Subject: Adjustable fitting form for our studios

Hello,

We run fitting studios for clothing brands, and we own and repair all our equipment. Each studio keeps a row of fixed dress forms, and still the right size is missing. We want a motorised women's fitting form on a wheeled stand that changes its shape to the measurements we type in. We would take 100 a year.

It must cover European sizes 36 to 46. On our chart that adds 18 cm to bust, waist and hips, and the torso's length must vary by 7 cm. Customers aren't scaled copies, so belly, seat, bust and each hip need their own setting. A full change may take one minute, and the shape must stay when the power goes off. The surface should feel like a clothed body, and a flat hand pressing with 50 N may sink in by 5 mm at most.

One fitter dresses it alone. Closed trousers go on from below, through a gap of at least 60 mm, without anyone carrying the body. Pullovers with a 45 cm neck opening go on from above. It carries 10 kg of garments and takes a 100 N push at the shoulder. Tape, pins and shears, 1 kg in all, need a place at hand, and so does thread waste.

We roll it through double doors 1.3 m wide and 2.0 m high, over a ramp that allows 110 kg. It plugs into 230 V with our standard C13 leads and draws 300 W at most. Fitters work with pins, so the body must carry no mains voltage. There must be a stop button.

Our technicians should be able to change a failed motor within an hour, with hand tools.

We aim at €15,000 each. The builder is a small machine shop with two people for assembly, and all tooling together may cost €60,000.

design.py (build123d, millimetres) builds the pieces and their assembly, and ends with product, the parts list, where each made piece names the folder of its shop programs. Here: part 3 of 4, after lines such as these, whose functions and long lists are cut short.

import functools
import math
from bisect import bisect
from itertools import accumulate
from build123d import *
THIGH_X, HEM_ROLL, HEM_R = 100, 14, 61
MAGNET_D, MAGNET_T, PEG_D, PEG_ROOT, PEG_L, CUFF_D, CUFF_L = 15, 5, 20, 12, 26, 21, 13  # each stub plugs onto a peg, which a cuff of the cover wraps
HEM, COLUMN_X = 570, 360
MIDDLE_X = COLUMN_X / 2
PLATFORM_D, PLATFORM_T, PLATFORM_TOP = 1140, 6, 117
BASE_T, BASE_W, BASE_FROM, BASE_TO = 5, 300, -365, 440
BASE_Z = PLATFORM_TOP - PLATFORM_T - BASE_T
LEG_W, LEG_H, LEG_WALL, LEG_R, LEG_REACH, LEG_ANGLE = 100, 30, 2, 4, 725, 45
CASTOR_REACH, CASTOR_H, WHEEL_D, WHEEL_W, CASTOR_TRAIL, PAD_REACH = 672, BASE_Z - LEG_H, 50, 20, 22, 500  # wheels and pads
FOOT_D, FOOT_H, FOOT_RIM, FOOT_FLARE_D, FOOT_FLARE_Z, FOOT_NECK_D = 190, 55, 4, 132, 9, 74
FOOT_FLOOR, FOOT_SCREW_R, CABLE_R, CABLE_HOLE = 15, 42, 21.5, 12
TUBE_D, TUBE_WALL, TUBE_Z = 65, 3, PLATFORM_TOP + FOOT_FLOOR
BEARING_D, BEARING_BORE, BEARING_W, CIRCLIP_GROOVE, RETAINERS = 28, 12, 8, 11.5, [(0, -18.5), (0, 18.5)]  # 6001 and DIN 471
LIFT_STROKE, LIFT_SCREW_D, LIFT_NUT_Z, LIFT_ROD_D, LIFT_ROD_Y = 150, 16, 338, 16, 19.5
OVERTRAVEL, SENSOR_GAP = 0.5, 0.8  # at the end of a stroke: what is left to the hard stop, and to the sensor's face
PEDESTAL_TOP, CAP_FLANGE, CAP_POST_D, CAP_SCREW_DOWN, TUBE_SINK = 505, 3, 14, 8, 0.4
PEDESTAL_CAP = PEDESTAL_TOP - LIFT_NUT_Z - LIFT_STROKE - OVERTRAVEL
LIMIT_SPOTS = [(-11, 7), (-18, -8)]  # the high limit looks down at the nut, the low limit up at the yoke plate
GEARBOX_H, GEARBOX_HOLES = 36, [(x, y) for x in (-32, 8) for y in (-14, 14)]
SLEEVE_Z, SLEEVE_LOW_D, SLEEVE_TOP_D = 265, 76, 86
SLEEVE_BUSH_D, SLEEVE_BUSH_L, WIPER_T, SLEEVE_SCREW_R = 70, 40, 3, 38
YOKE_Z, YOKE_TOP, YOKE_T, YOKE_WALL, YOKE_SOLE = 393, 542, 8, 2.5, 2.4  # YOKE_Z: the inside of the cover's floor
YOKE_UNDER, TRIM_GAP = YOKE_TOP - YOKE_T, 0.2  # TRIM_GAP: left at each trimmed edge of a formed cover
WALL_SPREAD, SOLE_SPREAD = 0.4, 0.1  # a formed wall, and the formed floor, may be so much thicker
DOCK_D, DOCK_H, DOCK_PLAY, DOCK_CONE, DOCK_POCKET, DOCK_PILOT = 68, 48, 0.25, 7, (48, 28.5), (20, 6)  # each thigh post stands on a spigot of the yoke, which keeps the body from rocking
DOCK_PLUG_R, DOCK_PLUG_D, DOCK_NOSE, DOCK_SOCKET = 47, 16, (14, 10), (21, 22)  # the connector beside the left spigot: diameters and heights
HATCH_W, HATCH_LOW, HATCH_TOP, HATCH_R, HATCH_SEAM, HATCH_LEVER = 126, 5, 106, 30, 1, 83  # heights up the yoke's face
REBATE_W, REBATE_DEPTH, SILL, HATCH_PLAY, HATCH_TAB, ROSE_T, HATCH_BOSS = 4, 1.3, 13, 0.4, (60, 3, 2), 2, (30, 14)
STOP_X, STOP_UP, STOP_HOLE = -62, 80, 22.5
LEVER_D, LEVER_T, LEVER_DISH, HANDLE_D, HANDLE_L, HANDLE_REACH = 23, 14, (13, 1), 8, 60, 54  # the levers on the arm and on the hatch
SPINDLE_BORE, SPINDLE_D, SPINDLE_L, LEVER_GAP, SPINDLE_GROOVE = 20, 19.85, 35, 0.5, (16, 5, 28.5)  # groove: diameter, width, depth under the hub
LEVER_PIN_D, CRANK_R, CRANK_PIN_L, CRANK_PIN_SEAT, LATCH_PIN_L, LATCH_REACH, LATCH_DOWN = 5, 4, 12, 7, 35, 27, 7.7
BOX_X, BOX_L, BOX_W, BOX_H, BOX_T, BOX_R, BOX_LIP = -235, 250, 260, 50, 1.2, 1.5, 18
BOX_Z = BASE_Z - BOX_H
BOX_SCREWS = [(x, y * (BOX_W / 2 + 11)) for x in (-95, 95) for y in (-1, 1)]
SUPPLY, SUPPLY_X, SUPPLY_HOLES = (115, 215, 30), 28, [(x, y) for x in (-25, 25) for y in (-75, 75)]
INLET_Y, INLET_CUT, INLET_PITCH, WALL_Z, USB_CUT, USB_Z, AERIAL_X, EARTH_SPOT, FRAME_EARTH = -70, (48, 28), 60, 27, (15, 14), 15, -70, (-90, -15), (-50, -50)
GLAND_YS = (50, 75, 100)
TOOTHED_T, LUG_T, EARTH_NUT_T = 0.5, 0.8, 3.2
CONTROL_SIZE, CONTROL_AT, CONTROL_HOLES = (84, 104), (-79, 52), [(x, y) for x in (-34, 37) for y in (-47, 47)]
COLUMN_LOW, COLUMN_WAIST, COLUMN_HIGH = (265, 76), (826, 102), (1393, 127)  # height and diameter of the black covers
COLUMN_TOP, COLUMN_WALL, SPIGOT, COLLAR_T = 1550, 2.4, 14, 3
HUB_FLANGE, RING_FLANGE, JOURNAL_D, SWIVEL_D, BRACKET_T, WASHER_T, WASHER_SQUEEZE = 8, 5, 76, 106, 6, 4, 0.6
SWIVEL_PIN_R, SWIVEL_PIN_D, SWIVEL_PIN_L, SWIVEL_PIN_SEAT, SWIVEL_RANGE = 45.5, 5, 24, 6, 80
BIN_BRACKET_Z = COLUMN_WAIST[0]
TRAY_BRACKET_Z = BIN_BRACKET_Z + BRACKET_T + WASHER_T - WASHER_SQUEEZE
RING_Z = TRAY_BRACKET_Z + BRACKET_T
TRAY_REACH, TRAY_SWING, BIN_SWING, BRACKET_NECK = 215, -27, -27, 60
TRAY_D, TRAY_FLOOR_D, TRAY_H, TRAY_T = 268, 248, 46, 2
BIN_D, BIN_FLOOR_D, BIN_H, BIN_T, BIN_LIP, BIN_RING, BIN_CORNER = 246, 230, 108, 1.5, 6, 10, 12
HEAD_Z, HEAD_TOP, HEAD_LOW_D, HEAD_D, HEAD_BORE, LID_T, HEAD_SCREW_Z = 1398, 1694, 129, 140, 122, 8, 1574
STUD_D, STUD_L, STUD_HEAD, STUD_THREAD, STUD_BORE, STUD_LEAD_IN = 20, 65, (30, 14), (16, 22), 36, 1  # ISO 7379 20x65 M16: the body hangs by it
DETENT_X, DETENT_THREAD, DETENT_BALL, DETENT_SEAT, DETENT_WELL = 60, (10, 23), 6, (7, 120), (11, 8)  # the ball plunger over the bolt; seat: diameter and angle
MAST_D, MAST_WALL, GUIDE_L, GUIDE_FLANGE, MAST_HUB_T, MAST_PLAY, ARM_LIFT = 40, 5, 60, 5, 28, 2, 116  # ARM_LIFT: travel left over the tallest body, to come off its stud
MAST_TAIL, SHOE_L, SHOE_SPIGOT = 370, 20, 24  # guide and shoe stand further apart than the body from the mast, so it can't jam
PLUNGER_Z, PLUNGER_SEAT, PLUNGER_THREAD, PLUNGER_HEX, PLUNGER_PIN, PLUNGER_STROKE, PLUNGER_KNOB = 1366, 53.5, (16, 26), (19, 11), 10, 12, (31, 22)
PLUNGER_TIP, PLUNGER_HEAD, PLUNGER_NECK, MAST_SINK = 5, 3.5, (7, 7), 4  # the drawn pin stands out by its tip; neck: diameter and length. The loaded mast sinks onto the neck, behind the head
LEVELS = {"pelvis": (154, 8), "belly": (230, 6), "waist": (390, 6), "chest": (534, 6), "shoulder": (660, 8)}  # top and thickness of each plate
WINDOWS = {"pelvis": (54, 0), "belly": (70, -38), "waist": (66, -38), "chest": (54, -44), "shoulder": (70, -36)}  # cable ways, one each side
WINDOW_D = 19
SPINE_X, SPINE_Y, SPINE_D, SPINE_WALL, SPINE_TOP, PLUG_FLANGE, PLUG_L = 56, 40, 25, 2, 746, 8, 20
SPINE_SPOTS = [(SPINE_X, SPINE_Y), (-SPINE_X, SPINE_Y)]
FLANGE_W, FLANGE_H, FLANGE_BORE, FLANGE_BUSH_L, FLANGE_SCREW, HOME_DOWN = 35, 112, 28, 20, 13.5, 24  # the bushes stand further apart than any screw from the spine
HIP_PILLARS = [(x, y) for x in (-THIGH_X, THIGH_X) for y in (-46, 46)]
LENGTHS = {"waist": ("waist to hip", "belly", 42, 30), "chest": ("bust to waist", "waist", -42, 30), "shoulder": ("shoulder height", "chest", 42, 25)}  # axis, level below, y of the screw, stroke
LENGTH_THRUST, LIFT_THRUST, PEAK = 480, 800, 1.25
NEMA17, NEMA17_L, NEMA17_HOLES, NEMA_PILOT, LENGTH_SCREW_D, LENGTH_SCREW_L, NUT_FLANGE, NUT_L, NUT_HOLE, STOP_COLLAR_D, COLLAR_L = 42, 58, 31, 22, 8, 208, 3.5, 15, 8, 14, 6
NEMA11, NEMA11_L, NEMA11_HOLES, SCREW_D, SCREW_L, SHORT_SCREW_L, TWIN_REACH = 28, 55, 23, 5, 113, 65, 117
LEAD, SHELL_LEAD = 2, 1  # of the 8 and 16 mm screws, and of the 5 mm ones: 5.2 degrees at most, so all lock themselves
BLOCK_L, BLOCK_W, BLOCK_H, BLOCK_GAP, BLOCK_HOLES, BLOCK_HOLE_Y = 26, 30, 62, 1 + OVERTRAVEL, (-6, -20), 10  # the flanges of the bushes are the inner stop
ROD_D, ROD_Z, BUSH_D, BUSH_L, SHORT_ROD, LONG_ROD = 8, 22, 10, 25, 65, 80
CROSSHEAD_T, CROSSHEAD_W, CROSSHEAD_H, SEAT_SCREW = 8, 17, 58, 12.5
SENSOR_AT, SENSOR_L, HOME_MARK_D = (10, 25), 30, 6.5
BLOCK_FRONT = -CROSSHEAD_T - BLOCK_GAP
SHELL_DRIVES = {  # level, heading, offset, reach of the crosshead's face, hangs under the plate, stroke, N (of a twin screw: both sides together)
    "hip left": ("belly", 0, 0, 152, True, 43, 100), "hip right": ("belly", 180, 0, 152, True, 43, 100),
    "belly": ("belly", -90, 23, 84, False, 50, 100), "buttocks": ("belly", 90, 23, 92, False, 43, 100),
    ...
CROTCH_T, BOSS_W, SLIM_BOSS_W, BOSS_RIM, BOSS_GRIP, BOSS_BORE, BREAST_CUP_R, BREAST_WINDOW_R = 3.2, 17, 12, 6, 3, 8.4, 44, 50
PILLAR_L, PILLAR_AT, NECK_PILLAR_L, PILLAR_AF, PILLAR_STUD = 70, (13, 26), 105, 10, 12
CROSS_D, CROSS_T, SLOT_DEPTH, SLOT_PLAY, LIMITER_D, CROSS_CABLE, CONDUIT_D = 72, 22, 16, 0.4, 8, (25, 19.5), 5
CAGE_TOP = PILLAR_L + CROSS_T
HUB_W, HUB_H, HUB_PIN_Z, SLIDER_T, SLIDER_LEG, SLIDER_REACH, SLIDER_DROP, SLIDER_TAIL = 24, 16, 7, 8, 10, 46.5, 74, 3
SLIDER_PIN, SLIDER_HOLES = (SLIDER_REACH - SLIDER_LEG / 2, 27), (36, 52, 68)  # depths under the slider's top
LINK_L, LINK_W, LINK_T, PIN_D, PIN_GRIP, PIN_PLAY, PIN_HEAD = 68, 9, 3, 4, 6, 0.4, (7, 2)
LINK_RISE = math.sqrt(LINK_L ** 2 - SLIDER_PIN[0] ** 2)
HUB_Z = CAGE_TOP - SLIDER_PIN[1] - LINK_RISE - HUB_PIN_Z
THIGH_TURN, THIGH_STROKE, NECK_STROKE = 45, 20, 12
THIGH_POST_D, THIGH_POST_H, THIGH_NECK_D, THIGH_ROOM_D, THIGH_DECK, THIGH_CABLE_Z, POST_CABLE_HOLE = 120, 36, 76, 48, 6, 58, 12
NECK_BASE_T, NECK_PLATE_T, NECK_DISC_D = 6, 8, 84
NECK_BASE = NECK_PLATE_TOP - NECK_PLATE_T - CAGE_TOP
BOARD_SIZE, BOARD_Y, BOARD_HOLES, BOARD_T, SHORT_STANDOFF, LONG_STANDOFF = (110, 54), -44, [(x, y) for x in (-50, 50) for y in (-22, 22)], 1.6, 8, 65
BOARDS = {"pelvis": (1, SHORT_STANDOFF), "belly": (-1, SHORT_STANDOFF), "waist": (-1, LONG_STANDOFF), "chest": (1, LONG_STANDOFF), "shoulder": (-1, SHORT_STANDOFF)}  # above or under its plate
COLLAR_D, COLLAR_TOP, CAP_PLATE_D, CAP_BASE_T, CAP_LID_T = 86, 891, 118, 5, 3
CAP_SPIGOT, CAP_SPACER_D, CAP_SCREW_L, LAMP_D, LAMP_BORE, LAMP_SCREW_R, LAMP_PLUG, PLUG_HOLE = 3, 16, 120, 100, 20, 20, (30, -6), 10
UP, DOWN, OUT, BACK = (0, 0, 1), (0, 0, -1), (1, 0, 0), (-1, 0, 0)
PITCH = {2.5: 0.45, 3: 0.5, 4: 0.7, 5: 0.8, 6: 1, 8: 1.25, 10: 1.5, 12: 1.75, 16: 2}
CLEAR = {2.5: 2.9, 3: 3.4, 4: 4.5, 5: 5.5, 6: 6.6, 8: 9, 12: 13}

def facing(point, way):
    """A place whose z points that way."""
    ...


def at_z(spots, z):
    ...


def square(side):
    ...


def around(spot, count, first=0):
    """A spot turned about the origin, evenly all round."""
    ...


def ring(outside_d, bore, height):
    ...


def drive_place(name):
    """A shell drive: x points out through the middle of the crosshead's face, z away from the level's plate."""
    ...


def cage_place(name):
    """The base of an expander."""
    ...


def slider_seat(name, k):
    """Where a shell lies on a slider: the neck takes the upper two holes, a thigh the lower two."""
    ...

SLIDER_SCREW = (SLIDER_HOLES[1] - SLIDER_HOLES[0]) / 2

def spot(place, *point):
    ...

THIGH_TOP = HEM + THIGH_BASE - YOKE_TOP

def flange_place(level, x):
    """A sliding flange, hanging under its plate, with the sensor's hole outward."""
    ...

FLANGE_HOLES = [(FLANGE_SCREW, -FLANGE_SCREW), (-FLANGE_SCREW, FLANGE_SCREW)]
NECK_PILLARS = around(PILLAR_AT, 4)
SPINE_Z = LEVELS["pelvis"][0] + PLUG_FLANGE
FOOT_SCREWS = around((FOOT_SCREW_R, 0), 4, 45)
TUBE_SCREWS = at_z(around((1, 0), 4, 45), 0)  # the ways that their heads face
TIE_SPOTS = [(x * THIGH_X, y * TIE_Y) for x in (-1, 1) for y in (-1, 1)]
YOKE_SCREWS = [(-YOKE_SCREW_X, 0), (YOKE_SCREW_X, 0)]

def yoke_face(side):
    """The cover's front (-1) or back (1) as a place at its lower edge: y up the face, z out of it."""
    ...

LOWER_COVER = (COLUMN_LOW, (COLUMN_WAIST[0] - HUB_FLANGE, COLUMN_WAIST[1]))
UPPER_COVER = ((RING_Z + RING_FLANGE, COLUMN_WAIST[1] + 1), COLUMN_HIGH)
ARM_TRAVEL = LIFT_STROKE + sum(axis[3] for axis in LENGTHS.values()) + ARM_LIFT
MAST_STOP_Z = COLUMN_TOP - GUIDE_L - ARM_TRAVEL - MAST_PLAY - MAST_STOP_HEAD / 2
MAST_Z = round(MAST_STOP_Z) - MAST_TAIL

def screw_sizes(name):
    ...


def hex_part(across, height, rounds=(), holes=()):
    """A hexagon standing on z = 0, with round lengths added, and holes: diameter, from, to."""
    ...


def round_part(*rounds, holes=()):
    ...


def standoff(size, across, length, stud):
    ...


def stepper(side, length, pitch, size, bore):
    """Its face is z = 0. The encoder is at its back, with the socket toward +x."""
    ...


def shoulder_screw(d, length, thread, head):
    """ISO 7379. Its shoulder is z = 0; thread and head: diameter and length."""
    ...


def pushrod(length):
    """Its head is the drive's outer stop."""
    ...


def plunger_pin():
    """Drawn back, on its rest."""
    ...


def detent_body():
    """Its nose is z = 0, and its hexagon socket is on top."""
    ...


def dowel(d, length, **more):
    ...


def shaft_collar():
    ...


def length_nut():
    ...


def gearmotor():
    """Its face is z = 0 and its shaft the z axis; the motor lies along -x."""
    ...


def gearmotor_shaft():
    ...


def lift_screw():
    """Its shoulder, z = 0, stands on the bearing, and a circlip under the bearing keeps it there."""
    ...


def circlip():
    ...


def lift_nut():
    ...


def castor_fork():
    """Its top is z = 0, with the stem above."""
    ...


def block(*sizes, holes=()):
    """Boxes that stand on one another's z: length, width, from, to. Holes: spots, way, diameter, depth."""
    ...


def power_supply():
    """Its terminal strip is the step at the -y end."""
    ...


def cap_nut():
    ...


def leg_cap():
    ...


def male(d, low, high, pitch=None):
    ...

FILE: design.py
def female(d, low, high, pitch=None, at=(0, 0)):
    return {"male": False, "d": d, "pitch": pitch or PITCH[d], "from": [*at, high], "to": [*at, low]}


def unit(name, finish, material, grams, *threads):
    return {"bought": name, "finish": finish, "material": material, "grams": grams, **({"threads": list(threads)} if threads else {})}


def standoff_unit(size, length, stud, grams):
    return unit(f"hex standoff M{size}x{length} male-female", "zinc steel", "steel", grams, male(size, -stud, 0), female(size, length - min(2.2 * size, length - 1), length))


LINEAR = "linear stepper actuator NEMA 11, non-captive, 24 V 1 A, 0.12 N m, lead screw 5x1, with encoder"
TWIN = "stepper motor NEMA 11, 24 V 1 A, 0.12 N m, with encoder, right and left hand lead screw 5x1 and nuts"
LENGTH = "stepper motor NEMA 17, 24 V 1.4 A, 0.55 N m, with encoder, lead screw Tr8x2 and nut"
GEARMOTOR = "geared DC motor 24 V 40 W, self-locking 20:1, 150 rpm, 1.6 N m, with Hall encoder and suppression"
LIFT = "trapezoidal lead screw Tr16x2 with machined end and bronze nut"
SLEEVING = f"nylon cable sleeve {CABLE_HOLE - 1}x{CABLE_HOLE}"
SENSOR = "inductive proximity switch M4x0.5, 1 mm on any metal, 24 V NPN"
PLUNGER = f"index plunger M16x1.5 with rest position, hardened pin {PLUNGER_PIN}, {PLUNGER_TIP} longer and necked to {PLUNGER_NECK[0]}, stroke {PLUNGER_STROKE}"
DETENT = f"ball spring plunger M{DETENT_THREAD[0]} with hexagon socket and thread lock, ball {DETENT_BALL}, stroke 2, 24 to 45 N"
CASTOR = "swivel castor 50 mm with brake and M12 stem"
NEMA11_THREADS = [female(2.5, -5, 0, at=p) for p in square(NEMA11_HOLES)]
SCREWS = {
    "Motor screw, thread lock": "ISO4762 M2.5x30", "Expander motor screw, thread lock": "ISO4762 M2.5x10", "Length motor screw, thread lock": "ISO10642 M3x10", "Nut screw": "ISO4762 M3x8",
    "Board screw": "ISO7045 M3x6", "Block screw, thread lock": "ISO10642 M4x14", "Latch screw, thread lock": "ISO10642 M4x14", "Shell screw, thread lock": "ISO7380 M4x10",
    "Cover screw": "ISO7380 M4x10", "Retainer screw": "ISO7380 M4x10", "Earth screw": "ISO7380 M4x12", "Guide screw": "ISO7380 M4x12", "Box screw": "ISO7380 M4x6", "Tube screw": "ISO10642 M4x12",
    "Gearbox screw, thread lock": "ISO4762 M4x40", "Sleeve screw": "ISO4762 M5x20", "Cage screw": "ISO10642 M6x40", "Plate screw": "ISO10642 M6x16", "Set screw": "ISO4026 M6x12",
    "Collar screw, thread lock": "ISO4026 M3x3", "Spine screw": "ISO10642 M8x20", "Upper rod screw, thread lock": "ISO10642 M8x20", "Lower rod screw, thread lock": "ISO4762 M8x20", "Post screw": "ISO10642 M8x25", "Foot screw": "ISO4762 M8x25",
    "Keeper screw, thread lock": "ISO4762 M4x8", "Stop screw, thread lock": "ISO4762 M5x8", "Shoe screw": "ISO7380 M4x16",
    "Tie screw": "ISO4762 M8x160", "Cap screw": f"ISO4762 M8x{CAP_SCREW_L}", "Head screw": "ISO7380 M8x20", "Tapping screw": "TAPPING 2.9x6.5"}
BOUGHT = {  # what is ordered, and its outside
    "Linear stepper": (unit(LINEAR, "black paint", "steel", 180, *NEMA11_THREADS), lambda: stepper(NEMA11, NEMA11_L, NEMA11_HOLES, 2.5, SCREW_D)),
    "Lead screw": (unit(LINEAR, "stainless steel", "stainless steel", 18, male(4, 0, 7.5)), lambda: round_part((SCREW_D, -SCREW_L, 0), (4, 0, 7.5))),
    "Short lead screw": (unit(LINEAR, "stainless steel", "stainless steel", 11, male(4, 0, 7.5)), lambda: round_part((SCREW_D, -SHORT_SCREW_L, 0), (4, 0, 7.5))),
    "Side stepper": (unit(TWIN, "black paint", "steel", 180, *NEMA11_THREADS), lambda: stepper(NEMA11, NEMA11_L, NEMA11_HOLES, 2.5, SCREW_D)),
    "Twin screw": (unit(TWIN, "stainless steel", "stainless steel", 36), lambda: round_part((SCREW_D, -TWIN_REACH, TWIN_REACH))),
    "Twin nut": (unit(TWIN, "bronze", "bronze", 4, male(8, -CROSSHEAD_T, 0, 1)), lambda: hex_part(10, 5, [(8, -CROSSHEAD_T, 0)], [(SCREW_D + 0.06, -CROSSHEAD_T, 5)])),
    "Length stepper": (unit(LENGTH, "black paint", "steel", 380, *[female(3, -5, 0, at=p) for p in square(NEMA17_HOLES)]), lambda: stepper(NEMA17, NEMA17_L, NEMA17_HOLES, 3, LENGTH_SCREW_D)),
    "Length screw": (unit(LENGTH, "stainless steel", "stainless steel", 90), lambda: round_part((LENGTH_SCREW_D, 2 - NEMA17_L, LENGTH_SCREW_L))),
    "Length nut": (unit(LENGTH, "bronze", "bronze", 12), length_nut),
    "Stop collar": (unit("shaft collar 8x14x6, tapped M3", "blackened steel", "steel", 5, {"male": False, "d": 3, "pitch": PITCH[3], "from": [STOP_COLLAR_D / 2, 0, COLLAR_L / 2], "to": [LENGTH_SCREW_D / 2, 0, COLLAR_L / 2]}), shaft_collar),
    "Short pushrod": (unit(f"shoulder screw ISO 7379 8x{SHORT_ROD} M6, class 12.9, ground", "steel", "steel", 32, male(6, 0, 11)), lambda: pushrod(SHORT_ROD)),
    "Long pushrod": (unit(f"shoulder screw ISO 7379 8x{LONG_ROD} M6, class 12.9, ground", "steel", "steel", 38, male(6, 0, 11)), lambda: pushrod(LONG_ROD)),
    "Rod bush": (unit("flanged polymer plain bush 8x10x25", "#d8c878 plastic", "acetal (POM)", 1), lambda: round_part((15, -1, 0), (BUSH_D, 0, BUSH_L - 1), holes=[(ROD_D + 0.03, -1, BUSH_L)])),
    "Spine bush": (unit("polymer plain bush 25x28x20", "#d8c878 plastic", "acetal (POM)", 4), lambda: ring(FLANGE_BORE, SPINE_D + 0.04, FLANGE_BUSH_L)),
    "Sleeve bush": (unit("polymer plain bush 65x70x40", "#d8c878 plastic", "acetal (POM)", 30), lambda: ring(SLEEVE_BUSH_D, TUBE_D + 0.1, SLEEVE_BUSH_L)),
    "Wiper ring": (unit("felt wiper ring 65x70x3", "black felt", "felt", 1), lambda: ring(SLEEVE_BUSH_D, TUBE_D - 0.8, WIPER_T)),  # squeezed 12% by the tube
    "Home sensor": (unit(SENSOR, "stainless steel", "stainless steel", 4, male(4, -SENSOR_L, 0, 0.5)), lambda: round_part((4, -SENSOR_L, 0))),
    "Limit sensor": (unit(SENSOR, "stainless steel", "stainless steel", 4, male(4, -SENSOR_L, 0, 0.5)), lambda: round_part((4, -SENSOR_L, 0))),
    "Sensor nut": ({"bought": "ISO4035 M4x0.5"}, lambda: hex_part(7, 2, holes=[(4, 0, 2)])),
    "Pillar": (standoff_unit(6, PILLAR_L, PILLAR_STUD, 46), lambda: standoff(6, PILLAR_AF, PILLAR_L, PILLAR_STUD)),
    "Neck pillar": (standoff_unit(6, NECK_PILLAR_L, PILLAR_STUD, 70), lambda: standoff(6, PILLAR_AF, NECK_PILLAR_L, PILLAR_STUD)),
    "Short standoff": (standoff_unit(3, SHORT_STANDOFF, 6, 2), lambda: standoff(3, 5.5, SHORT_STANDOFF, 6)),
    "Long standoff": (standoff_unit(3, LONG_STANDOFF, 6, 13), lambda: standoff(3, 5.5, LONG_STANDOFF, 6)),
    "Clinch standoff": ({"bought": "STANDOFF M3x8"}, lambda: ring(4.2, 3, SHORT_STANDOFF)),
    "Arm magnet": ({"bought": f"MAGNET {MAGNET_D}x{MAGNET_T}"}, lambda: round_part((MAGNET_D, 0, MAGNET_T))),
    "Lift gearmotor": (unit(GEARMOTOR, "zinc steel", "steel", 360), gearmotor),
    "Gearmotor shaft": (unit(GEARMOTOR, "steel", "steel", 20), gearmotor_shaft),
    "Lift screw": (unit(LIFT, "steel", "steel", 520), lift_screw),
    "Lift nut": (unit(LIFT, "bronze", "bronze", 120), lift_nut),
    "Bearing outer ring": ({"bought": "BEARING 6001"}, lambda: ring(BEARING_D, 17.2, BEARING_W)),
    "Bearing inner ring": ({"bought": "BEARING 6001"}, lambda: ring(17.1, BEARING_BORE, BEARING_W)),

    "Circlip": ({**unit("circlip DIN 471 12x1", "blackened steel", "spring steel", 0.5), "flexible": True}, circlip),
    "Retainer washer": (unit("large washer ISO 7093 M4", "zinc steel", "steel", 0.8), lambda: ring(12, 4.3, 1)),
    "Guide washer": ({"bought": "ISO7089 M4"}, lambda: ring(9, 4.3, 0.8)),
    "Limiter": (unit(f"compression limiter 6.6x{LIMITER_D}x{CROSS_T}, knurled", "zinc steel", "steel", 3), lambda: ring(LIMITER_D, CLEAR[6], CROSS_T)),
    "Castor fork": (unit(CASTOR, "zinc steel", "steel", 190, male(12, 0, LEG_H + 12)), castor_fork),
    "Castor wheel": (unit(CASTOR, "dark grey plastic", "PA6", 45), lambda: ring(WHEEL_D, 8.1, WHEEL_W)),
    "Castor nut": ({"bought": "DIN1587 M12", "finish": "chrome"}, lambda: cap_nut()),
    "Leg cap": (unit("ribbed tube insert 100x30", "black plastic", "HDPE", 18), leg_cap),
    "Platform pad": ({"bought": f"FOOT 20x{BASE_T}"}, lambda: round_part((20, -BASE_T, 0))),
    "Swivel pin": dowel(SWIVEL_PIN_D, SWIVEL_PIN_L),
    "Lever handle": dowel(HANDLE_D, HANDLE_L, finish="chrome"),
    "Crank pin": dowel(LEVER_PIN_D, CRANK_PIN_L),
    "Latch pin": dowel(LEVER_PIN_D, LATCH_PIN_L),
    "Hanger stud": (unit(f"shoulder screw ISO 7379 {STUD_D}x{STUD_L} M16, hardened", "blackened steel", "steel", 250, male(STUD_THREAD[0], 0, STUD_THREAD[1])), lambda: shoulder_screw(STUD_D, STUD_L, STUD_THREAD, STUD_HEAD)),
    "Detent body": (unit(DETENT, "blackened steel", "steel", 8, male(DETENT_THREAD[0], 0, DETENT_THREAD[1])), detent_body),
    "Detent ball": (unit(DETENT, "steel", "steel", 1), lambda: Sphere(DETENT_BALL / 2)),
    "Plunger body": (unit(PLUNGER, "blackened steel", "steel", 45, male(PLUNGER_THREAD[0], -PLUNGER_THREAD[1], 0, 1.5)),
                     lambda: hex_part(*PLUNGER_HEX, [(PLUNGER_THREAD[0], -PLUNGER_THREAD[1], 0)], [(PLUNGER_PIN + 0.06, -PLUNGER_THREAD[1], PLUNGER_HEX[1])])),
    "Plunger pin": (unit(PLUNGER, "black plastic", "steel", 40), plunger_pin),
    "Dock plug": (unit("docking connector, 8 shrouded spring pins, floating, 24 V 10 A, M16x1.5 bulkhead half", "black plastic", "PA6", 14, male(DOCK_PLUG_D, -2 * YOKE_T, 0, 1.5)),
                  lambda: round_part((DOCK_PLUG_D, -2 * YOKE_T, 0), (DOCK_SOCKET[0] - 1.5, 0, 2), (DOCK_NOSE[0], 2, DOCK_NOSE[1]))),
    "Dock socket": (unit("docking connector, 8 gold pads, 24 V 10 A, bond-in half", "black plastic", "PA6", 10),
                    lambda: round_part((DOCK_SOCKET[0] - 0.1, 3, DOCK_SOCKET[1]), holes=[(DOCK_NOSE[0] + 1.5, 3, DOCK_NOSE[1])])),
    "Dock nut": (unit("lock nut M16x1.5, polyamide", "black plastic", "PA6", 2, female(DOCK_PLUG_D, 0, 5, 1.5)), lambda: hex_part(22, 5, holes=[(DOCK_PLUG_D, 0, 5)])),
    "Power supply": (unit("enclosed power supply 230 V to 24 V 300 W", "aluminium", "aluminium", 760, *[female(4, 0, 6, at=p) for p in SUPPLY_HOLES]), power_supply),
    "Mains inlet": (unit("IEC C14 mains inlet 250 V with two-pole switch and 4 A fuse", "black plastic", "PA6", 30),
                    lambda: block((INLET_PITCH + 10, INLET_CUT[1] + 4, 0, 2), (INLET_CUT[0] - 1, INLET_CUT[1] - 1, -28, 0), holes=[([(s * INLET_PITCH / 2, 0, 0) for s in (-1, 1)], UP, 3.2, 2)])),
    "Cable gland": ({"bought": "GLAND M12"}, lambda: hex_part(15, 3.5, [(12, -8, 5.5), (16, 5.5, 22)], [(7, -8, 22)])),
    "Gland nut": ({"bought": "ISO4035 M12x1.5"}, lambda: hex_part(18, 6, holes=[(12, 0, 6)])),
    "Snap bush": (unit(f"cable bush {WINDOW_D}x{WINDOW_D - 3}, push-in", "black plastic", "PA6", 1), lambda: round_part((WINDOW_D + 2, 0, 1), (WINDOW_D, -6, 0), holes=[(WINDOW_D - 3, -6, 1)])),
    "Foot sleeve": (unit(SLEEVING, "white plastic", "PA6", 1), lambda: ring(CABLE_HOLE - 0.1, CABLE_HOLE - 1, TUBE_Z - BASE_Z)),
    "Post sleeve": (unit(SLEEVING + ", short", "white plastic", "PA6", 1), lambda: ring(POST_CABLE_HOLE - 0.1, POST_CABLE_HOLE - 1, THIGH_POST_H - DOCK_SOCKET[1])),
    "Lamp conduit": (unit(f"nylon tube {CONDUIT_D - 1}x{CONDUIT_D}", "white plastic", "PA6", 1), lambda: ring(CONDUIT_D - 0.1, CONDUIT_D - 1, COLLAR_TOP + CAP_SPIGOT - NECK_BASE + NECK_BASE_T)),
    "Spine cap": (unit(f"ribbed tube insert {SPINE_D}x{SPINE_WALL}", "black plastic", "HDPE", 3), lambda: round_part((SPINE_D - 0.5, 0, 2), (SPINE_D - 2 * SPINE_WALL, -12, 0))),
    "Earth washer": (unit("toothed lock washer DIN 6798 A 4.3", "zinc steel", "steel", 0.2), lambda: ring(8, 4.3, TOOTHED_T)),
    "Earth lug": (unit("ring terminal M4, 1.5 mm2", "brass", "brass", 0.25), lambda: ring(8, 4.3, LUG_T)),
    "Foot washer": (unit("toothed lock washer DIN 6798 A 8.4", "zinc steel", "steel", 0.8), lambda: ring(15, 8.4, 0.8)),
    "Earth nut": ({"bought": "ISO4032 M4"}, lambda: hex_part(7, EARTH_NUT_T, holes=[(4, 0, EARTH_NUT_T)])),
    "Aerial": (unit("2.4 GHz stub antenna with M6 bulkhead stud and lead", "black plastic", "ABS", 6, male(6, -8, 0)), lambda: round_part((6, -8, 0), (10, 0, 28))),
    "Aerial nut": ({"bought": "ISO4035 M6"}, lambda: hex_part(10, 3.2, holes=[(6, 0, 3.2)])),
    "Stop button": (unit("latching emergency stop button 22 mm, 2 NC, 24 V 3 A", "red plastic", "PA6", 35, male(22, -12, 0, 1.5)), lambda: round_part((21, -34, -12), (22, -12, 0), (29, 0, 8), (18, 8, 14), (36, 14, 24))),
    "Button nut": (unit("ring nut M22x1.5", "black plastic", "PA6", 3, female(22, 0, 5, 1.5)), lambda: ring(29, 22, 5))}


# ---------------------------------------------------------------- where every copy stands, what moves it, and when it goes in
PLACES, BODIES, JOINS, JOINTS, STOPS, LOOPS, COUPLES, DRIVES, GROUPS, SHELL_COPIES, HOMES = {}, {"stand": []}, [], [], [], [], [], [], [], [], {}
BODY, HERE, COLUMN = Pos(0, 0, HEM), Location(), Pos(COLUMN_X, 0, 0)
CARRIER = {"pelvis": "pelvis", "belly": "pelvis", "waist": "waist level", "chest": "chest level", "shoulder": "shoulder level"}
ALONG_X = Rot(0, 0, 90) * Rot(90, 0, 0)  # z to x, x to y


def put(piece, place, body):
    PLACES.setdefault(piece, []).append(place)
    BODIES.setdefault(body, []).append(copy := f"{piece}-{len(PLACES[piece])}")
    return copy


def way(place, *direction):
    return [round(v, 4) for v in Vector(spot(place, *direction)) - place.position]


def step(copies, direction=None, travel=None):
    return {"put": [copies] if isinstance(copies, str) else copies, **({"from": list(direction), "travel": travel} if direction else {})}


def fit(piece, body, place, spots, direction, travel):
    """Copies that stand at spots of a place with their z along a direction, and come in from there."""
    return step([put(piece, place * facing(p, direction), body) for p in spots], way(place, *direction), travel)


def fasten(piece, body, place, spots, direction):
    return fit(piece, body, place, spots, direction, screw_sizes(SCREWS[piece])[2] + 2)


def group(name, steps):
    GROUPS.append({"group": name, "steps": steps})
    return "@" + name


def join(copies, other, how):
    JOINS.extend([copy, other, how] for copy in ([copies] if isinstance(copies, str) else copies))


def joint(name, kind, on, moves, place, axis, limits=None, **more):
    JOINTS.append({"name": name, "type": kind, "on": on, "moves": moves, "at": list(place.position), "axis": way(place, *axis), **({"range": limits} if limits else {}), **more})


def drive(name, by, newtons, speed):
    DRIVES.append({"joint": name, "by": by, "rated": newtons, "peak": PEAK * newtons, "speed": speed, "brake": False})


def lead(screw_joint, slide, screw_copy, nut, per_turn=LEAD):
    COUPLES.append({"follows": screw_joint, "drive": slide, "ratio": -360 / per_turn, "between": [screw_copy, nut], "unit": True})


def hang_shell(piece, body, seat, screw, place=BODY):
    SHELL_COPIES.append(copy := put(piece, place, body))
    return [step(copy, way(seat, *OUT), 90), fit("Shell screw, thread lock", body, seat, [(BOSS_GRIP, 0, z) for z in (-screw, screw)], OUT, 90)]


def shell_drive(name):
    """A block, two pushrods and a crosshead, with a linear stepper or one end of a twin screw. Gives the steps that mount it on its plate."""
    level, heading, _, face, under, stroke, newtons = SHELL_DRIVES[name]
    base, place, twin = CARRIER[level], BODY * drive_place(name), name.split()[0] in ("waist", "chest") and under
    front, back, out, rear = place * Pos(BLOCK_FRONT, 0, 0), place * Pos(BLOCK_FRONT - BLOCK_L, 0, 0), way(place, *OUT), way(place, *BACK)
    steps = [step(block_copy := put("Drive block", front, base)), step(bushes := [put("Rod bush", front * facing((0, 0, z), BACK), base) for z in (-ROD_Z, ROD_Z)], out, BUSH_L + 2)]
    join(bushes, block_copy, "press")
    axis = f"{level} sides" if twin and heading == 0 else name
    joint(axis, "slide", base, name, place, OUT, [0, stroke])
    if not twin or heading == 0:
        motor = put("Side stepper" if twin else "Linear stepper", back * ALONG_X, base)
        rotor = put("Twin screw", place * Pos(-face, 0, 0) * ALONG_X, f"{level} twin screw") if twin else put("Lead screw", place * Pos(-CROSSHEAD_T, 0, 0) * ALONG_X, name)
        HOMES[axis] = put("Home sensor", front * Pos(BLOCK_GAP - SENSOR_GAP, *SENSOR_AT) * ALONG_X, base)
        join(HOMES[axis], block_copy, "glue")  # thread lock, once its gap is set
        steps += [step(HOMES[axis], rear, SENSOR_L + 2), step([motor, rotor], rear, TWIN_REACH), fasten("Motor screw, thread lock", base, front, [(0, *p) for p in square(NEMA11_HOLES)], OUT)]
        drive(axis, [motor, rotor], newtons, 2)
    head = put("Nut crosshead" if twin else "Crosshead", place * ALONG_X, name)
    steps.append(step(head, out, stroke + 12))
    rod, length = ("Long pushrod", LONG_ROD) if stroke > SHORT_ROD - BLOCK_L - BLOCK_GAP else ("Short pushrod", SHORT_ROD)
    steps.append(step(rods := [put(rod, place * Pos(-CROSSHEAD_T, 0, z) * ALONG_X, name) for z in (-ROD_Z, ROD_Z)], rear, length + 13))
    nut = put("Twin nut", place * ALONG_X, name) if twin else None
    join([*rods, nut or rotor], head, "glue")  # thread lock
    if twin:
        steps.append(step(nut, out, stroke + 12))
        if heading == 0:
            joint(f"{level} twin screw", "hinge", base, f"{level} twin screw", place, OUT)
            lead(f"{level} twin screw", axis, rotor, nut, SHELL_LEAD)
        else:
            COUPLES.append({"follows": name, "drive": f"{level} twin screw", "ratio": -SHELL_LEAD / 360, "between": [nut, f"Twin screw-{len(PLACES['Twin screw'])}"], "unit": True})
    come = (out, TWIN_REACH) if twin and heading else (way(place, *UP), BLOCK_H + 10)
    return [step(group(f"{name} drive", steps), *come), fasten("Block screw, thread lock", base, front, [(x, BLOCK_HOLE_Y, -BLOCK_H / 2 - LEVELS[level][1]) for x in BLOCK_HOLES], DOWN)]


def expander(name, base, stroke, newtons, deck, thick, lead_screw):
    """A linear stepper lifts a hub, and four links push four sliders out. It homes by its encoder, with the sliders' legs against the cross.
    The motor hangs under a deck, with its socket toward the deck's -x. Gives the steps that add the motor, and those that build the cage."""
    place, hub_body = BODY * cage_place(name), f"{name} hub"
    motor, rotor = put("Linear stepper", deck * Pos(0, 0, -thick) * Rot(0, 0, 180), base), put(lead_screw, place * Pos(0, 0, HUB_Z), hub_body)
    first = [step([motor, rotor], DOWN, SCREW_L), fasten("Expander motor screw, thread lock", base, deck, at_z(square(NEMA11_HOLES), 0), UP), step(put("Expander hub", place * Pos(0, 0, HUB_Z), hub_body), UP, 12)]
    hub, top = first[-1]["put"][0], math.sqrt(LINK_L ** 2 - (SLIDER_PIN[0] + stroke) ** 2)
    join(rotor, hub, "glue")  # thread lock
    joint(f"{name} girth", "slide", base, hub_body, place, UP, [0, math.floor(10 * (LINK_RISE - top)) / 10])  # range and rating are the hub's; the shells move by the stroke
    drive(f"{name} girth", [motor, rotor], newtons, 1)
    cross, limiters = put("Guide cross", place * Pos(0, 0, PILLAR_L), base), fit("Limiter", base, place, at_z(around(PILLAR_AT, 4), PILLAR_L), UP, CROSS_T + 2)
    join(limiters["put"], cross, "press")  # the screws clamp through these, and not through the acetal
    steps = [fit("Pillar", base, place, at_z(around(PILLAR_AT, 4), 0), UP, PILLAR_STUD + 2), step(group(f"{name} cross", [step(cross), limiters]), UP, 10)]
    for k in range(4):
        lane, slider_body, link_body = place * Rot(0, 0, 90 * k), f"{name} slider {k + 1}", f"{name} link {k + 1}"
        low, high, side = lane * Pos(0, HUB_W / 2, HUB_Z + HUB_PIN_Z), lane * Pos(SLIDER_PIN[0], HUB_W / 2, CAGE_TOP - SLIDER_PIN[1]), way(lane, 0, 1, 0)
        slider = put("Slider", lane * Pos(0, HUB_W / 2, CAGE_TOP) * Rot(90, 0, 0), slider_body)
        link = put("Link", low * Pos(0, LINK_T + PIN_PLAY / 2, 0) * Rot(90, 0, 0) * Rot(0, 0, math.degrees(math.asin(LINK_RISE / LINK_L))), link_body)
        pins = [put("Link pin", eye * Pos(0, LINK_T + PIN_PLAY, 0) * Rot(-90, 0, 0), body) for eye, body in ((low, hub_body), (high, slider_body))]
        JOINS.extend([[pins[0], hub, "press"], [pins[1], slider, "press"]])
        steps += [step(slider, way(lane, *OUT), 45), step(link, way(lane, *OUT), 60), step(pins, side, 40)]
        joint(slider_body, "slide", base, slider_body, high, OUT, [0, stroke])
        joint(link_body, "hinge", hub_body, link_body, low, (0, 1, 0))
        LOOPS.append({"between": [link_body, slider_body], "at": list(high.position), "axis": side})
    return first, steps


def board_place(level):
    side, length = BOARDS[level]
    top, thick = LEVELS[level]
    return BODY * Pos(0, BOARD_Y, top + length if side > 0 else top - thick - length) * Rot(0, 90 - 90 * side, 0)


def driver(level):
    place, (side, length), body = board_place(level), BOARDS[level], CARRIER[level]
    return [fit("Short standoff" if length == SHORT_STANDOFF else "Long standoff", body, place, at_z(BOARD_HOLES, -length), UP, 8),
            step(put("Driver board", place, body), way(place, *UP), 10), fasten("Board screw", body, place, at_z(BOARD_HOLES, BOARD_T), UP)]


def plate_and_bushes(name):
    plate, (x, y) = BODY * Pos(0, 0, LEVELS[name][0]), WINDOWS[name]
    copy, bushes = put(f"{name.capitalize()} plate", plate, CARRIER[name]), fit("Snap bush", CARRIER[name], plate, [(-x, y, 0), (x, y, 0)], UP, 8)
    join(bushes["put"], copy, "press")
    return [step(copy), bushes]


def stop_collar(name, z, travel):
    """A hard stop on the screw that lifts a level, so far above its plate's underside. Its grub screw faces the shells."""
    axis, _, y, _ = LENGTHS[name]
    place, body = BODY * Pos(0, y, LEVELS[name][0] - LEVELS[name][1] + z) * Rot(0, 0, math.copysign(90, y)), f"{axis} screw"
    return [step(put("Stop collar", place, body), UP, travel), fasten("Collar screw, thread lock", body, place, [(STOP_COLLAR_D / 2, 0, COLLAR_L / 2)], OUT)]


def level(name):
    """A plate with its flanges, its drives, and the board that hangs under it, built on the bench."""
    body, thick = CARRIER[name], LEVELS[name][1]
    steps = plate_and_bushes(name)
    for upper, (axis, lower, y, stroke) in LENGTHS.items():
        face = BODY * Pos(0, y, LEVELS[lower][0] - LEVELS[lower][1])
        seat = BODY * Pos(0, y, LEVELS[upper][0] - LEVELS[upper][1])
        if lower == name:
            motor, rotor = put("Length stepper", face, body), put("Length screw", face, f"{axis} screw")
            steps += [step([motor, rotor], DOWN, LENGTH_SCREW_L + 2), fasten("Length motor screw, thread lock", body, face, at_z(square(NEMA17_HOLES), thick), UP),
                      *stop_collar(upper, -NUT_FLANGE - 3 - 2 - COLLAR_L, 100)]
            joint(axis, "slide", body, CARRIER[upper], seat, UP, [0, stroke])
            joint(f"{axis} screw", "hinge", body, f"{axis} screw", face, UP)
            drive(axis, [motor, rotor], LENGTH_THRUST, 1)
        if upper == name:
            steps += [step(nut := put("Length nut", seat, body), DOWN, NUT_L), fasten("Nut screw", body, seat, [(0, v, -NUT_FLANGE) for v in (-NUT_HOLE, NUT_HOLE)], DOWN)]
            lead(f"{axis} screw", axis, "Length screw-" + nut.split("-")[1], nut)
    for under in (True, False):
        steps += [s for key, row in SHELL_DRIVES.items() if row[0] == name and row[4] == under for s in shell_drive(key)]
        for x, _ in SPINE_SPOTS * (under and name in LENGTHS):
            place = BODY * flange_place(name, x)
            flange, bushes = put("Sliding flange", place, body), [put("Spine bush", place * Pos(0, 0, z), body) for z in (-FLANGE_BUSH_L, -FLANGE_H)]
            join(bushes, flange, "press")
            parts = [step(flange), step(bushes[0], UP, FLANGE_BUSH_L + 2), step(bushes[1], DOWN, FLANGE_BUSH_L + 2)]
            if x > 0:
                HOMES[LENGTHS[name][0]] = sensor = put("Home sensor", place * facing((SPINE_D / 2 + 0.6, 0, -HOME_DOWN), BACK), body)
                join(sensor, flange, "glue")  # thread lock
                parts.append(step(sensor, OUT, 8))
            steps += [step(group(flange, parts), DOWN, 10), fasten("Block screw, thread lock", body, place, at_z(FLANGE_HOLES, thick), UP)]
    return group(f"{name} assembly", steps + (driver(name) if BOARDS[name][0] < 0 else []))


def base():
    """Welded legs and base plate, castors, lift gearmotor and platform."""
    legs = [Pos(MIDDLE_X, 0, BASE_Z - LEG_H / 2) * Rot(0, 0, LEG_ANGLE + 90 * k) for k in range(4)]
    long, short, plate = put("Long leg", legs[0], "stand"), [put("Short leg", p, "stand") for p in legs[1::2]], put("Base plate", Pos(0, 0, BASE_Z), "stand")
    join(short, long, "weld")  # MAG fillet welds
    join([long, *short], plate, "weld")
    steps = [step(group("welded frame", [step(long), *[step(c, way(p, *OUT), 20) for c, p in zip(short, legs[1::2])], step(plate, UP, 10)]))]
    for k, place in enumerate(legs):
        stem, body = place * Pos(CASTOR_REACH, 0, -LEG_H / 2), f"wheel {k + 1}"
        axle = stem * Pos(CASTOR_TRAIL, 0, WHEEL_D / 2 - CASTOR_H)
        steps += [step(put("Crush sleeve", stem * Pos(0, 0, LEG_WALL), "stand"), way(place, *OUT), 70),
                  step([put("Castor fork", stem, "stand"), put("Castor wheel", axle * Rot(90, 0, 0) * Pos(0, 0, -WHEEL_W / 2), body)], DOWN, LEG_H + 14),
                  step(put("Castor nut", stem * Pos(0, 0, LEG_H), "stand"), UP, 14), step(cap := put("Leg cap", place * Pos(LEG_REACH, 0, 0) * ALONG_X, "stand"), way(place, *OUT), 16),
                  step(pad := put("Platform pad", place * Pos(PAD_REACH, 0, LEG_H / 2) * Rot(180, 0, 0), "stand"), UP, 10)]
        JOINS.extend([[cap, short[k // 2] if k % 2 else long, "press"], [pad, short[k // 2] if k % 2 else long, "glue"]])  # the cap's ribs give as it goes in, and are not drawn
        joint(body, "hinge", "stand", body, axle, (0, 1, 0))  # the fork swivels too, and has a foot brake
    under = Pos(0, 0, BASE_Z)
    return steps + [step([put("Lift gearmotor", under, "stand"), put("Gearmotor shaft", under, "lift screw")], DOWN, 20), fasten("Gearbox screw, thread lock", "stand", under, at_z(GEARBOX_HOLES, -GEARBOX_H), DOWN),
                    step(put("Platform", Pos(0, 0, PLATFORM_TOP - PLATFORM_T), "stand"), UP, 30)]


BOX = Pos(BOX_X, 0, BOX_Z)
CONTROL = BOX * Pos(*CONTROL_AT, SHORT_STANDOFF)


def on_stud(place, *kinds):
    """Washers, lugs and nuts, one on another."""
    heights = accumulate(({"washer": TOOTHED_T, "lug": LUG_T, "nut": EARTH_NUT_T}[kind] for kind in kinds), initial=0)
    return [step(put(f"Earth {kind}", place * Pos(0, 0, z), "stand"), way(place, *UP), 14) for kind, z in zip(kinds, heights)]


def supply_box():
    box, wall_out, wall_in = put("Supply box", BOX, "stand"), BOX * Pos(-BOX_L / 2, 0, WALL_Z), BOX * Pos(BOX_L / 2, 0, WALL_Z)
    posts = fit("Clinch standoff", "stand", CONTROL, at_z(CONTROL_HOLES, -SHORT_STANDOFF), UP, 10)
    join(posts["put"], box, "press")
    steps = [step(box), {**posts, "from": DOWN}, fit("Cable gland", "stand", wall_in, [(0, y, 0) for y in GLAND_YS], OUT, 10), fit("Gland nut", "stand", wall_in, [(-BOX_T, y, 0) for y in GLAND_YS], BACK, 10),
             fit("Aerial", "stand", BOX, [(AERIAL_X, BOX_W / 2, WALL_Z)], (0, 1, 0), 10), fit("Aerial nut", "stand", BOX, [(AERIAL_X, BOX_W / 2 - BOX_T, WALL_Z)], (0, -1, 0), 10),
             step(put("Mains inlet", wall_out * Pos(0, INLET_Y, 0) * Rot(0, 0, 180) * ALONG_X, "stand"), BACK, 30), fasten("Tapping screw", "stand", wall_out, [(-2, INLET_Y + s * INLET_PITCH / 2, 0) for s in (-1, 1)], BACK),
             fasten("Earth screw", "stand", BOX, [(*EARTH_SPOT, 0)], DOWN), *on_stud(BOX * Pos(*EARTH_SPOT, BOX_T), "washer", "lug", "nut", "lug", "lug", "nut"),
             step(put("Controller board", CONTROL, "stand"), UP, 45), fasten("Board screw", "stand", CONTROL, at_z(CONTROL_HOLES, BOARD_T), UP),
             step(put("Power supply", BOX * Pos(SUPPLY_X, 0, BOX_T), "stand"), UP, BOX_H), fasten("Box screw", "stand", BOX * Pos(SUPPLY_X, 0, 0), at_z(SUPPLY_HOLES, 0), DOWN)]
    seat = BOX * facing((*FRAME_EARTH, BOX_H), DOWN)
    frame_earth = [*on_stud(seat, "washer", "lug"), fasten("Box screw", "stand", seat, [(0, 0, TOOTHED_T + LUG_T)], UP)]
    return [*frame_earth, step(group("supply", steps), DOWN, 20), fasten("Box screw", "stand", BOX, at_z(BOX_SCREWS, BOX_H - BOX_T), DOWN)]


def foot_screws(place):
    """Their toothed washers bite through the base plate's coat, which earths the foot."""
    return [fit("Foot washer", "stand", place, at_z(FOOT_SCREWS, BASE_Z), DOWN, 5), fasten("Foot screw", "stand", place, at_z(FOOT_SCREWS, BASE_Z - 0.8), DOWN)]


def pedestal():
    floor, nut_place, top = Pos(0, 0, TUBE_Z), Pos(0, 0, LIFT_NUT_Z), Pos(0, 0, PEDESTAL_TOP)
    rods = [(0, y) for y in (-LIFT_ROD_Y, LIFT_ROD_Y)]
    rotor, nut = put("Lift screw", floor, "lift screw"), put("Lift nut", nut_place, "yoke")
    screw_group = group("lift screw and rods", [step([rotor, nut]), fit("Lift rod", "yoke", nut_place, at_z(rods, 0), UP, 10), fasten("Lower rod screw, thread lock", "yoke", nut_place, at_z(rods, -8), DOWN)])
    faces = (-PEDESTAL_CAP - OVERTRAVEL + SENSOR_GAP, YOKE_UNDER - PEDESTAL_TOP - SENSOR_GAP)
    cap = group("cap and sensors", [step(put("Pedestal cap", top, "stand")), *[step(put("Limit sensor", top * facing((*p, z), d), "stand"), UP, 35) for p, z, d in zip(LIMIT_SPOTS, faces, (DOWN, UP))],
                                    fit("Sensor nut", "stand", top, at_z(LIMIT_SPOTS, CAP_FLANGE), UP, SENSOR_L)])
    foot, tube = put("Foot", Pos(0, 0, PLATFORM_TOP), "stand"), put("Pedestal tube", floor, "stand")
    rings = [put(f"Bearing {which} ring", floor * Pos(0, 0, -BEARING_W), body) for which, body in (("outer", "stand"), ("inner", "lift screw"))]
    sleeve, clip = put("Foot sleeve", Pos(CABLE_R, 0, BASE_Z), "stand"), put("Circlip", floor * Pos(0, 0, -BEARING_W - 1), "lift screw")
    JOINS.extend([[sleeve, foot, "glue"], [rings[0], foot, "press"], [rings[1], rotor, "press"], [clip, rotor, "snap"], [tube, foot, "glue"]])  # the tubes stand on a shoulder, in retaining compound
    joint("height", "slide", "stand", "yoke", Pos(0, 0, SLEEVE_Z), UP, [0, LIFT_STROKE])
    joint("lift screw", "hinge", "stand", "lift screw", floor, UP)
    lead("lift screw", "height", rotor, nut)
    drive("height", ["Lift gearmotor-1", "Gearmotor shaft-1"], LIFT_THRUST, 5)
    steps = [step(foot), step(sleeve, DOWN, FOOT_FLOOR + 2), step(rings, UP, FOOT_H),
             fit("Retainer washer", "stand", floor, at_z(RETAINERS, 0), UP, FOOT_H), fit("Retainer screw", "stand", floor, at_z(RETAINERS, 1), UP, FOOT_H),
             step(screw_group, UP, 2 * FOOT_H), step(clip, DOWN, 20), step(tube, UP, YOKE_TOP - TUBE_Z), step(cap, UP, 60),
             *[fasten("Tube screw", "stand", top, [Vector(outward) * (TUBE_D / 2 - TUBE_SINK) - (0, 0, CAP_SCREW_DOWN)], outward) for outward in TUBE_SCREWS]]
    return [step(group("pedestal", steps), UP, 30), *foot_screws(HERE)]


def mast():
    """It slides in the column, on its shoe and in the guide at the column's top."""
    at = lambda z: COLUMN * Pos(0, 0, z)
    tube, guide, stop = put("Mast", at(MAST_Z), "arm"), put("Mast guide", at(COLUMN_TOP), "stand"), fasten("Stop screw, thread lock", "arm", at(MAST_STOP_Z), [(0, -MAST_D / 2, 0)], (0, -1, 0))
    parts = group("mast and guide", [step(tube), stop, step(put("Mast shoe", at(MAST_Z), "arm"), DOWN, SHOE_SPIGOT + 2),
                                     fasten("Shoe screw", "arm", at(MAST_Z), [(MAST_D / 2, 0, SHOE_SPIGOT / 2)], OUT), step(guide, UP, HEAD_TOP - COLUMN_TOP + GUIDE_L + 2)])
    joint("arm rise", "slide", "stand", "arm", at(COLUMN_TOP), UP, [-MAST_PLAY, ARM_TRAVEL + MAST_PLAY])  # lifted clear of the stud, it also swings aside on its round mast
    STOPS.append({"joint": "arm rise", "at": ARM_TRAVEL + MAST_PLAY, "between": [stop["put"][0], guide]})
    screws = [fit(piece, "stand", at(COLUMN_TOP - CAP_SCREW_DOWN), [(s * (TUBE_D / 2 + out), 0, 0)], (s, 0, 0), 14) for s in (-1, 1) for piece, out in (("Guide washer", 0), ("Guide screw", 0.8))]
    return [step(parts, UP, COLUMN_TOP - MAST_Z + SHOE_L + 2), *screws]


def column():
    """The column with its mast and covers, the bin and the tray."""
    at = lambda z: COLUMN * Pos(0, 0, z)
    foot, tube = put("Foot", at(PLATFORM_TOP), "stand"), put("Column tube", at(TUBE_Z), "stand")
    low, hub, top_ring = put("Low collar", at(COLUMN_LOW[0] - COLLAR_T), "stand"), put("Swivel hub", at(BIN_BRACKET_Z), "stand"), put("Swivel ring", at(RING_Z), "stand")
    high, pin = put("High collar", at(COLUMN_HIGH[0] + COLLAR_T) * Rot(180, 0, 0), "stand"), put("Swivel pin", at(BIN_BRACKET_Z - SWIVEL_PIN_SEAT) * Pos(-SWIVEL_PIN_R, 0, 0), "stand")
    washer = put("Friction washer", at(BIN_BRACKET_Z + BRACKET_T - WASHER_SQUEEZE / 2), "stand")
    JOINS.extend([[tube, foot, "glue"], [low, tube, "glue"], [high, tube, "glue"], [pin, hub, "press"]])
    arms = {"bin": at(BIN_BRACKET_Z) * Rot(0, 0, BIN_SWING), "tray": at(TRAY_BRACKET_Z) * Rot(0, 0, TRAY_SWING)}
    for (name, place), swing in zip(arms.items(), (BIN_SWING, TRAY_SWING)):
        copy, limits = put(f"{name.capitalize()} bracket", place, name), [-SWIVEL_RANGE - swing, SWIVEL_RANGE - swing]
        joint(f"{name} swivel", "hinge", "stand", name, place, UP, limits, holds_by=[washer, copy])
        STOPS.extend({"joint": f"{name} swivel", "at": end, "between": [copy, pin]} for end in limits)
    bin_copy, middle = put("Bin", arms["bin"] * Pos(TRAY_REACH, 0, BRACKET_T + BIN_T - BIN_H), "bin"), arms["tray"] * Pos(TRAY_REACH, 0, 0)
    join(bin_copy, "Bin bracket-1", "rests")
    tray = group("tray and post", [step("Tray bracket-1"), step(put("Tray", middle * Pos(0, 0, BRACKET_T), "tray"), UP, 10), step(put("Tray post", middle * Pos(0, 0, BRACKET_T + TRAY_T), "tray"), UP, TRAY_H),
                                   fasten("Post screw", "tray", middle, [(0, 0, 0)], DOWN)])
    lock = lambda z: fasten("Set screw", "stand", at(z), [(0, TUBE_D / 2 + 12, 0)], (0, 1, 0))
    down = lambda copy, z: step(copy, UP, COLUMN_TOP - z + 30)
    steps = [step(group("column tube and foot", [step(foot), step(tube, UP, FOOT_H)]), UP, 10), *foot_screws(COLUMN),
             down(low, COLUMN_LOW[0]), down(hub, BIN_BRACKET_Z), lock(BIN_BRACKET_Z - HUB_FLANGE - SPIGOT / 2), step(pin, UP, 25), down("Bin bracket-1", BIN_BRACKET_Z), step(bin_copy, UP, BIN_H + 2),
             down(washer, BIN_BRACKET_Z), down(tray, BIN_BRACKET_Z), down(top_ring, RING_Z), lock(RING_Z + RING_FLANGE + SPIGOT / 2), down(high, COLUMN_HIGH[0]), *mast()]
    seat = at(PLUNGER_Z) * facing((0, PLUNGER_SEAT, 0), (0, 1, 0))
    steps.append(step(plunger := [put("Plunger body", seat, "stand"), put("Plunger pin", seat, "mast lock")], (0, 1, 0), PLUNGER_THREAD[1] + 12))
    joint("mast lock", "slide", "stand", "mast lock", seat, DOWN, [0, PLUNGER_STROKE], holds_by=plunger)
    for pieces, cover, ends in ((["Lower column cover"] * 2, LOWER_COVER, (low, hub)), (["Upper column back cover", "Upper column cover"], UPPER_COVER, (top_ring, high))):
        for piece, turn in zip(pieces, (0, 180)):
            place = at(cover[0][0]) * Rot(0, 0, turn)
            steps.append({"put": [half := put(piece, place, "stand")], "path": [way(place, 0, 60, 0), [-100, way(place, 0, 100, 0)[1], 0]]})
            join(ends, half, "glue")  # transfer tape, which peels off to reach the set screws
    return steps

def thigh(side):
    """The left post carries the body's half of the docking connector."""
    name = f"thigh {side}"
    place = Pos(cage_place(name).position.X, 0, YOKE_TOP) * Rot(0, 0, 0 if side == "left" else 180)
    post, sleeve = put("Thigh post", place, "pelvis"), fit("Post sleeve", "pelvis", place, [(-THIGH_ROOM_D / 2 + 0.5, 0, THIGH_CABLE_Z)], BACK, THIGH_POST_H)
    steps = [step(post), sleeve]
    if side == "left":
        steps += [fit("Post sleeve", "pelvis", place, [(DOCK_PLUG_R, 0, DOCK_SOCKET[1])], UP, THIGH_POST_H), step(put("Dock socket", place * Pos(DOCK_PLUG_R, 0, 0), "pelvis"), DOWN, THIGH_POST_H)]
    join([s["put"][0] for s in steps[1:]], post, "glue")  # epoxy
    first, cage = expander(name, "pelvis", THIGH_STROKE, 80, place * Pos(0, 0, THIGH_TOP), THIGH_DECK, "Short lead screw")
    quarters = ("outer back", "inner back", "inner front", "outer front") if side == "left" else ("inner back", "outer back", "outer front", "inner front")
    shells = [s for k, q in enumerate(quarters) for s in hang_shell(f"{side.capitalize()} thigh shell {q}", f"{name} slider {k + 1}", BODY * slider_seat(name, k), SLIDER_SCREW)]
    return step(group(f"{side} thigh", [*steps, *first, *cage, *shells]), UP, DOCK_H + 12)


YOKE = Pos(0, 0, YOKE_Z)
STOP_PLACE = YOKE * yoke_face(1) * Pos(STOP_X, STOP_UP, WALL_SPREAD)


def lever(name, on, place, sense):
    """A spindle with its handle. It turns up and over by half a circle, so that its weight keeps it on its stop at both ends."""
    spindle, handle = put("Lever spindle", place, name), put("Lever handle", place * facing((HANDLE_REACH - HANDLE_L, 0, LEVER_T / 2), OUT), name)
    join(handle, spindle, "press")
    joint(name, "hinge", on, name, place, (0, 0, sense), [0, 180])
    return spindle, [step(spindle), step(handle, way(place, *OUT), LEVER_D)]


def hatch():
    """It is hooked behind the sill and swung in; its lever then turns a pin behind the top of the window."""
    face = YOKE * yoke_face(-1)
    door, place = put("Hatch", face, "yoke"), face * Pos(0, HATCH_LEVER, ROSE_T + LEVER_GAP) * Rot(0, 0, 180)
    spindle, steps = lever("hatch lever", "yoke", place, -1)
    join(pin := put("Latch pin", place * facing((0, LATCH_PIN_L - LATCH_REACH, -LATCH_DOWN), (0, -1, 0)), "hatch lever"), spindle, "press")
    STOPS.extend({"joint": "hatch lever", "at": end, "between": [pin, door]} for end in (0, 180))
    return [{"put": [door], "turn": {"at": list(spot(face, 0, HATCH_LOW, -REBATE_DEPTH)), "axis": [1, 0, 0], "angle": 2}, "path": [way(face, 0, HATCH_TAB[1] + HATCH_PLAY, 0.12), way(face, 0, 0, 30)]},
            step(group("hatch lever", steps), way(face, *UP), SPINDLE_L + 2), step(pin, way(face, 0, 1, 0), YOKE_TOP - YOKE_Z - HATCH_LEVER + 10)]


def carriage():
    """The lift's sleeve and the yoke, and both thighs, which stand on its spigots by the body's weight."""
    sleeve, bushes = put("Lift sleeve", Pos(0, 0, SLEEVE_Z), "yoke"), [put("Sleeve bush", Pos(0, 0, SLEEVE_Z + WIPER_T + k * SLEEVE_BUSH_L), "yoke") for k in (1, 0)]
    wiper, top = put("Wiper ring", Pos(0, 0, SLEEVE_Z), "yoke"), Pos(0, 0, YOKE_TOP)
    join(bushes, sleeve, "press")
    join(wiper, sleeve, "glue")  # contact adhesive
    guide = group("sleeve and bushes", [step(sleeve), *[step(c, DOWN, 3 * SLEEVE_BUSH_L) for c in (*bushes, wiper)]])
    nut = put("Button nut", STOP_PLACE * facing((0, 0, -YOKE_WALL - WALL_SPREAD), DOWN), "yoke")
    cover = [step(put("Yoke cover", YOKE, "yoke"), DOWN, YOKE_TOP - SLEEVE_Z), fasten("Cover screw", "yoke", YOKE, at_z(YOKE_SCREWS, -YOKE_SOLE - SOLE_SPREAD), DOWN),
             fit("Stop button", "yoke", STOP_PLACE, [(0, 0, 0)], UP, 36), {"put": [nut], "path": [way(STOP_PLACE, 0, 0, -36), [0, 0, YOKE_TOP - YOKE_Z]]}, *hatch()]
    plug = [(THIGH_X + DOCK_PLUG_R, 0)]
    plate = group("yoke plate and plug", [step(put("Yoke plate", Pos(0, 0, YOKE_UNDER), "yoke")), fit("Dock plug", "yoke", top, at_z(plug, 0), UP, 20), fit("Dock nut", "yoke", top, at_z(plug, -YOKE_T), DOWN, 12)])
    steps = [step(put("Yoke floor", YOKE, "yoke")), step(guide, DOWN, 10), fasten("Sleeve screw", "yoke", YOKE, at_z(around((SLEEVE_SCREW_R, 0), 6, 30), YOKE_T), UP),
             *cover, fit("Yoke spacer", "yoke", YOKE, at_z(TIE_SPOTS, YOKE_T), UP, YOKE_TOP - YOKE_Z), step(plate, UP, 20),
             step([put("Dock spigot", top * Pos(x, 0, 0), "yoke") for x in (-THIGH_X, THIGH_X)], UP, 10), fasten("Tie screw", "yoke", YOKE, at_z(TIE_SPOTS, 0), DOWN)]
    joint("dock", "slide", "yoke", "pelvis", top, UP, [0, LIFT_STROKE], lifts_off=True, comes_out=True)  # the yoke goes down from under the hanging body
    STOPS.append({"joint": "dock", "at": 0, "between": ["Thigh post-1", "Yoke plate-1"]})
    return [step(group("carriage", steps), UP, YOKE_TOP - SLEEVE_Z), fasten("Upper rod screw, thread lock", "yoke", top, [(0, y, 0) for y in (-LIFT_ROD_Y, LIFT_ROD_Y)], UP), thigh("left"), thigh("right")]


def skeleton():
    """Pelvis and spine, and the four levels that are lowered onto them."""
    top, thick = LEVELS["pelvis"]
    plate = BODY * Pos(0, 0, top)
    steps = plate_and_bushes("pelvis")
    for x, y in SPINE_SPOTS:
        plug, tube = put("Spine plug", plate * Pos(x, y, 0), "pelvis"), put("Spine tube", BODY * Pos(x, y, SPINE_Z), "pelvis")
        join(plug, tube, "weld")  # TIG, all round
        join(cap := put("Spine cap", BODY * Pos(x, y, SPINE_TOP), "pelvis"), tube, "press")  # ribbed
        steps += [step(group(tube, [step(plug), step(tube, UP, PLUG_L + 2), step(cap, UP, 14)]), UP, 10), fasten("Spine screw", "pelvis", plate, [(x, y, -thick)], DOWN)]
    steps += [fit("Pillar", "pelvis", plate, at_z(HIP_PILLARS, 0), UP, PILLAR_STUD + 2), *driver("pelvis")]
    order = [step(group("pelvis and spine", steps), UP, 20), *[fasten("Cage screw", "pelvis", BODY * cage_place(n), at_z(around(PILLAR_AT, 4), CAGE_TOP + thick), UP) for n in ("thigh left", "thigh right")]]
    lower = lambda name: step(level(name), UP, SPINE_TOP - LEVELS[name][0] + 100)
    order += [lower("belly"), fasten("Plate screw", "pelvis", BODY, at_z(HIP_PILLARS, LEVELS["belly"][0]), UP)]
    for name in LENGTHS:
        order += [lower(name), *stop_collar(name, NUT_L - NUT_FLANGE + LENGTHS[name][3] + OVERTRAVEL, 60), *(driver(name) if BOARDS[name][0] > 0 else [])]
    return order


NECK = BODY * cage_place("neck")


def neck():
    body = CARRIER["shoulder"]
    first, cage = expander("neck", body, NECK_STROKE, 40, NECK, NECK_BASE_T, "Lead screw")
    steps = [fit("Neck pillar", body, BODY, at_z(NECK_PILLARS, LEVELS["shoulder"][0]), UP, PILLAR_STUD + 2), step(group("neck motor", [step(put("Neck base", NECK * Pos(0, 0, -NECK_BASE_T), body)), *first]), UP, SCREW_L + 10), *cage,
             step(put("Neck plate", NECK * Pos(0, 0, CAGE_TOP), body), UP, 10), fasten("Cage screw", body, NECK, at_z(around(PILLAR_AT, 4), CAGE_TOP + NECK_PLATE_T), UP)]
    steps.append(step(conduit := put("Lamp conduit", NECK * Pos(*CROSS_CABLE, -NECK_BASE_T), body), UP, CAGE_TOP + NECK_BASE_T + NECK_PLATE_T + 2))
    join(conduit, "Neck base-1", "glue")
    return steps + [s for k in range(4) for s in hang_shell("Neck shell", f"neck slider {k + 1}", BODY * slider_seat("neck", k), SLIDER_SCREW, BODY * Rot(0, 0, 90 * k))]
